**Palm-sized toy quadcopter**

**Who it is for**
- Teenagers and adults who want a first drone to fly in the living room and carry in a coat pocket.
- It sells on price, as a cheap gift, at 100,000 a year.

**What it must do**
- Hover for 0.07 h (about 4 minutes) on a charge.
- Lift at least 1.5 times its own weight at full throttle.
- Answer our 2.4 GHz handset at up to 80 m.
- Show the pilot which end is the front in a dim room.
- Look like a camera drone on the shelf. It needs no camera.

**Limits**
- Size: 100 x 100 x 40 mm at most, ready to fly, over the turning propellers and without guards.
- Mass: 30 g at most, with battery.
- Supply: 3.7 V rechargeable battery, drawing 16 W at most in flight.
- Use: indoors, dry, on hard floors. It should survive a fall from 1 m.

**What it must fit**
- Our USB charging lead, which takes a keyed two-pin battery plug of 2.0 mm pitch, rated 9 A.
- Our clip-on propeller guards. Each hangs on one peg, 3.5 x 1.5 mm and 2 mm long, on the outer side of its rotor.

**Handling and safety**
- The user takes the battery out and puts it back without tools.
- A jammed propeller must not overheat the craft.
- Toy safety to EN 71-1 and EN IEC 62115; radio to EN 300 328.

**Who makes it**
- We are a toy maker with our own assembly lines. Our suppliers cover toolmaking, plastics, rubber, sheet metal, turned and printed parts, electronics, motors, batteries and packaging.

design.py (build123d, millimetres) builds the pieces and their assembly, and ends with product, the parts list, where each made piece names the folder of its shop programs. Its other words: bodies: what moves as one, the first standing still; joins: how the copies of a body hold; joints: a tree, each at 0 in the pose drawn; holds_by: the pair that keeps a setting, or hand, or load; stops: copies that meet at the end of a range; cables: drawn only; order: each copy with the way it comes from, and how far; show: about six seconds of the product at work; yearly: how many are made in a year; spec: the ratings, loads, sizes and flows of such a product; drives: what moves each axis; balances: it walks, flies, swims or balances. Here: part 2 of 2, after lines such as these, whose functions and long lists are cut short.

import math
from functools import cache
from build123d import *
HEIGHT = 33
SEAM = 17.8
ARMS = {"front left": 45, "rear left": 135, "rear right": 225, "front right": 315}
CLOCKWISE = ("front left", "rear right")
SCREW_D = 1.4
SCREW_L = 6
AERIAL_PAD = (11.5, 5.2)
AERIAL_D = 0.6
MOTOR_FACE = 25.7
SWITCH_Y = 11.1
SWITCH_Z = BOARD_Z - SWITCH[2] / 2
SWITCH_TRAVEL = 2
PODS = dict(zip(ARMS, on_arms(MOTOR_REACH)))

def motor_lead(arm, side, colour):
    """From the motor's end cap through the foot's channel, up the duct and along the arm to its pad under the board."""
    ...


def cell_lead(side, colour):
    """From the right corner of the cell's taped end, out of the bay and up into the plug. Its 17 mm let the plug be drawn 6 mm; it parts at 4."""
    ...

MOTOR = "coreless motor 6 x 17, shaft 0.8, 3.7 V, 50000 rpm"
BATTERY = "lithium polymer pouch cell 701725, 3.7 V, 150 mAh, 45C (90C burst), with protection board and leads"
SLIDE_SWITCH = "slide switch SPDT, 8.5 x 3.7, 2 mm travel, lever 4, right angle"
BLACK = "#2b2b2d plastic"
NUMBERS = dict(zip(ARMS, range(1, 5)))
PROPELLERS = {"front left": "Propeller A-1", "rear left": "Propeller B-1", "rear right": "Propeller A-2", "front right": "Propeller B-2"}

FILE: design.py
UP, DOWN, BEHIND = [0, 0, 1], [0, 0, -1], [-1, 0, 0]


def four(piece):
    return [f"{piece}-{n}" for n in NUMBERS.values()]


def motor_parts(n):
    return [*(f"Motor {part}-{n}" for part in ("can", "magnet", "end cap", "shaft", "winding")), f"Motor bush-{2 * n - 1}", f"Motor bush-{2 * n}"]


product = {
    "name": "Quadcopter",
    "yearly": 100000,
    "pieces": {
        "Upper shell": {"folder": "upper_shell", "material": "ABS", "finish": BLACK},
        "Lower shell": {"folder": "lower_shell", "material": "ABS", "finish": BLACK},
        "Propeller A": {"folder": "propeller_a", "material": "PP", "finish": BLACK},
        "Propeller B": {"folder": "propeller_b", "material": "PP", "finish": BLACK},
        "Foot": {"folder": "foot", "material": "TPE", "finish": BLACK},
        "Foam pad": {"folder": "foam_pad", "material": "foam", "finish": "black foam"},
        "Light pipe": {"folder": "light_pipe", "material": "PS", "finish": "clear"},
        "Flight board": {"folder": "flight_board", "material": "FR4", "finish": "green"},
        "Motor can": {"bought": MOTOR, "material": "steel, nickel plated", "finish": "nickel", "grams": 0.9},
        "Motor magnet": {"bought": MOTOR, "material": "neodymium magnet", "finish": "nickel", "grams": 0.78},
        "Motor bush": {"bought": MOTOR, "material": "sintered bronze", "finish": "bronze", "grams": 0.01},
        "Motor end cap": {"bought": MOTOR, "material": "PA6", "finish": "dark grey plastic", "grams": 0.05},
        "Motor shaft": {"bought": MOTOR, "material": "stainless steel", "finish": "steel", "grams": 0.08},
        "Motor winding": {"bought": MOTOR, "material": "copper", "finish": "copper", "grams": 0.27},
        "Cell": {"bought": BATTERY, "material": "foil pouch, lithium polymer", "finish": "silver foil", "grams": 4.3},
        "Cell protection": {"bought": BATTERY, "material": "circuit board under polyimide tape", "finish": "yellow tape", "grams": 0.4},
        "Battery plug": {"bought": "BT2.0 plug, 2 contacts at 2.0 mm, keyed, 9 A, leads soldered at a right angle", "material": "PA6", "finish": "black plastic", "grams": 0.15},
        "Battery socket": {"bought": "BT2.0 right-angle board socket, 2 pins at 2.0 mm, keyed, 9 A", "material": "PA6", "finish": "black plastic", "grams": 0.2},
        "Switch body": {"bought": SLIDE_SWITCH, "material": "zinc steel", "finish": "zinc steel", "grams": 0.24},
        "Switch slider": {"bought": SLIDE_SWITCH, "material": "pom", "finish": "black plastic", "grams": 0.04},
        "Screw": {"bought": f"TAPPING {SCREW_D}x{SCREW_L}"},
    },
    "bodies": {
        "frame": ["Upper shell-1", "Lower shell-1"],
        **{f"{arm} rotor": [f"Motor shaft-{n}", f"Motor winding-{n}", PROPELLERS[arm]] for arm, n in NUMBERS.items()},
        "slider": ["Switch slider-1"],
    },
    "joins": [
        ["Lower shell-1", "Upper shell-1", "snap"],
        *[[can, "Upper shell-1", "press"] for can in four("Motor can")],
        *[[PROPELLERS[arm], f"Motor shaft-{n}", "press"] for arm, n in NUMBERS.items()],
        *[[foot, "Lower shell-1", "snap"] for foot in four("Foot")],
        *[[pipe, "Lower shell-1", "press"] for pipe in four("Light pipe")],
        ["Switch body-1", "Flight board-1", "solder"],
        ["Battery socket-1", "Flight board-1", "solder"],
        ["Foam pad-1", "Flight board-1", "glue"],
        ["Cell protection-1", "Cell-1", "solder"],  # its maker welds the tabs to it and tapes it over
        *[[part, "Lower shell-1", "snap"] for part in ("Cell-1", "Cell protection-1")],
        ["Battery plug-1", "Battery socket-1", "press"],  # sprung contacts grip the pins, and a hand parts them
    ],
    # The controller turns each rotor one way only; the switch's own detent holds its lever.
    "joints": [
        *[{"name": arm, "type": "hinge", "on": "frame", "moves": f"{arm} rotor", "at": pod.position + (0, 0, MOTOR_FACE), "axis": UP} for arm, pod in PODS.items()],
        {"name": "power", "type": "slide", "on": "frame", "moves": "slider", "at": [0, SWITCH_Y, SWITCH_Z], "axis": [1, 0, 0], "range": [0, SWITCH_TRAVEL], "holds_by": ["Switch slider-1", "Switch body-1"]},
    ],
    "stops": [{"joint": "power", "at": end, "between": ["Switch slider-1", "Switch body-1"]} for end in (0, SWITCH_TRAVEL)],
    # Direct drive: 0.7 mN m an ampere, 0.04 A idle, 1.34 ohm with transistor and leads. The cell has 0.15 ohm with its protection board and plug.
    # A rotor hovers at 19,500 rpm on 0.32 mN m and 0.5 A. At full throttle it turns 26,500 rpm on 0.6 mN m and 0.9 A with the cell at 3.7 V, and lifts 11.5 g;
    # with the cell fresh, at 4.2 V, it turns 29,000 rpm on 1.07 A. One blocked rotor takes 2.8 A and gives 1.9 mN m.
    "drives": [{"joint": arm, "by": [f"Motor can-{n}", f"Motor shaft-{n}"], "rated": 0.0006, "peak": 0.0019, "speed": 26500 * 6, "brake": False} for arm, n in NUMBERS.items()],
    "balances": True,
    # VBAT: the cell behind its protection board, through the keyed 9 A plug and the socket J1. Hover takes 2 A; full throttle takes 3.6 A at 3.15 V from a cell at 3.7 V,
    # and 4.3 A at 3.55 V from a fresh one; four blocked rotors take 7.6 A (8.7 A fresh) until U1 cuts them. The cell gives 6.75 A for good and 13.5 A in bursts.
    # VBAT also feeds the lights D5 to D8, which U1 sinks. The cell stays in its bay and is unplugged for charging; the charger is in the USB lead, which isn't drawn.
    # VSW: VBAT behind the slide switch SW1, 30 mA, to the regulator U4 and the divider that watches the cell. No motor current passes SW1.
    # +2V8: U4, 2.8 V, 30 mA, for the controller U1, the inertial sensor U2 and the radio U3. U1 holds the throttle back so that VBAT stays over 3 V, and cuts it when a rotor jams.
    # Motors, 1.1 A each from VBAT (2.8 A blocked, on 5.7 A transistors), by two soldered leads: front left J2 and Q1, rear left J3 and Q2, rear right J4 and Q3, front right J5 and Q4.
    # U2 is on the board's I2C lines; the aerial wire is soldered to J6. There are no brakes, encoders or fans.
    # Stop: SW1 takes the supply off U1, and the gate resistors then hold Q1 to Q4 off.
    "cables": [
        *[motor_lead(arm, side, colour) for arm in ARMS for side, colour in zip((-1, 1), ("blue", "red") if arm in CLOCKWISE else ("white", "black"))],
        cell_lead(1, "red"),
        cell_lead(-1, "black"),
        {"d": AERIAL_D, "finish": "grey plastic", "through": [
            ["frame", [*AERIAL_PAD, SEAM], UP],
            ["frame", [AERIAL_PAD[0] - 4, AERIAL_PAD[1] + 1, SEAM + 5], [-1, 0.1, 0]],
            ["frame", [-6, 8, SEAM + 5.5], [-1, 0.4, 0]],
            ["frame", [-12.5, 12.5, SEAM + 5.8], [-1, 1, 0]],
        ]},
    ],
    "order": [
        {"put": ["Upper shell-1"]},
        *[{"put": motor_parts(n), "from": DOWN, "travel": 25} for n in NUMBERS.values()],
        {"group": "board", "steps": [
            {"put": ["Flight board-1"]},
            {"put": ["Battery socket-1"], "from": UP, "travel": 10},
            {"put": ["Switch body-1", "Switch slider-1"], "from": DOWN, "travel": 10},
            {"put": ["Foam pad-1"], "from": DOWN, "travel": 10},
        ]},
        {"put": ["@board"], "from": DOWN, "travel": 25},  # the upper shell lies on its back until the screws are in; the motors' leads are soldered now
        {"group": "underside", "steps": [{"put": ["Lower shell-1"]}, {"put": [*four("Foot"), *four("Light pipe")], "from": UP, "travel": 25}]},
        {"put": ["@underside"], "from": DOWN, "travel": 20},
        {"put": four("Screw"), "from": DOWN, "travel": 25},
        {"put": list(PROPELLERS.values()), "from": UP, "travel": 10},
        {"put": ["Cell-1", "Cell protection-1"], "from": BEHIND, "travel": 50},
        {"put": ["Battery plug-1"], "from": BEHIND, "travel": 5},  # it comes on the cell's leads
    ],
    "show": [
        {"move": {"power": SWITCH_TRAVEL}, "seconds": 0.5},
        {"light": True, "seconds": 0.5},
        {"move": {arm: -360 if arm in CLOCKWISE else 360 for arm in ARMS}, "seconds": 1.5},
        {"move": {arm: -3240 if arm in CLOCKWISE else 3240 for arm in ARMS}, "seconds": 3.5, "steady": True},
    ],
    "spec": {"size": [None, None, HEIGHT], "grams": 23, "volts": 3.7, "watts": 16, "run_hours": 0.07},
}
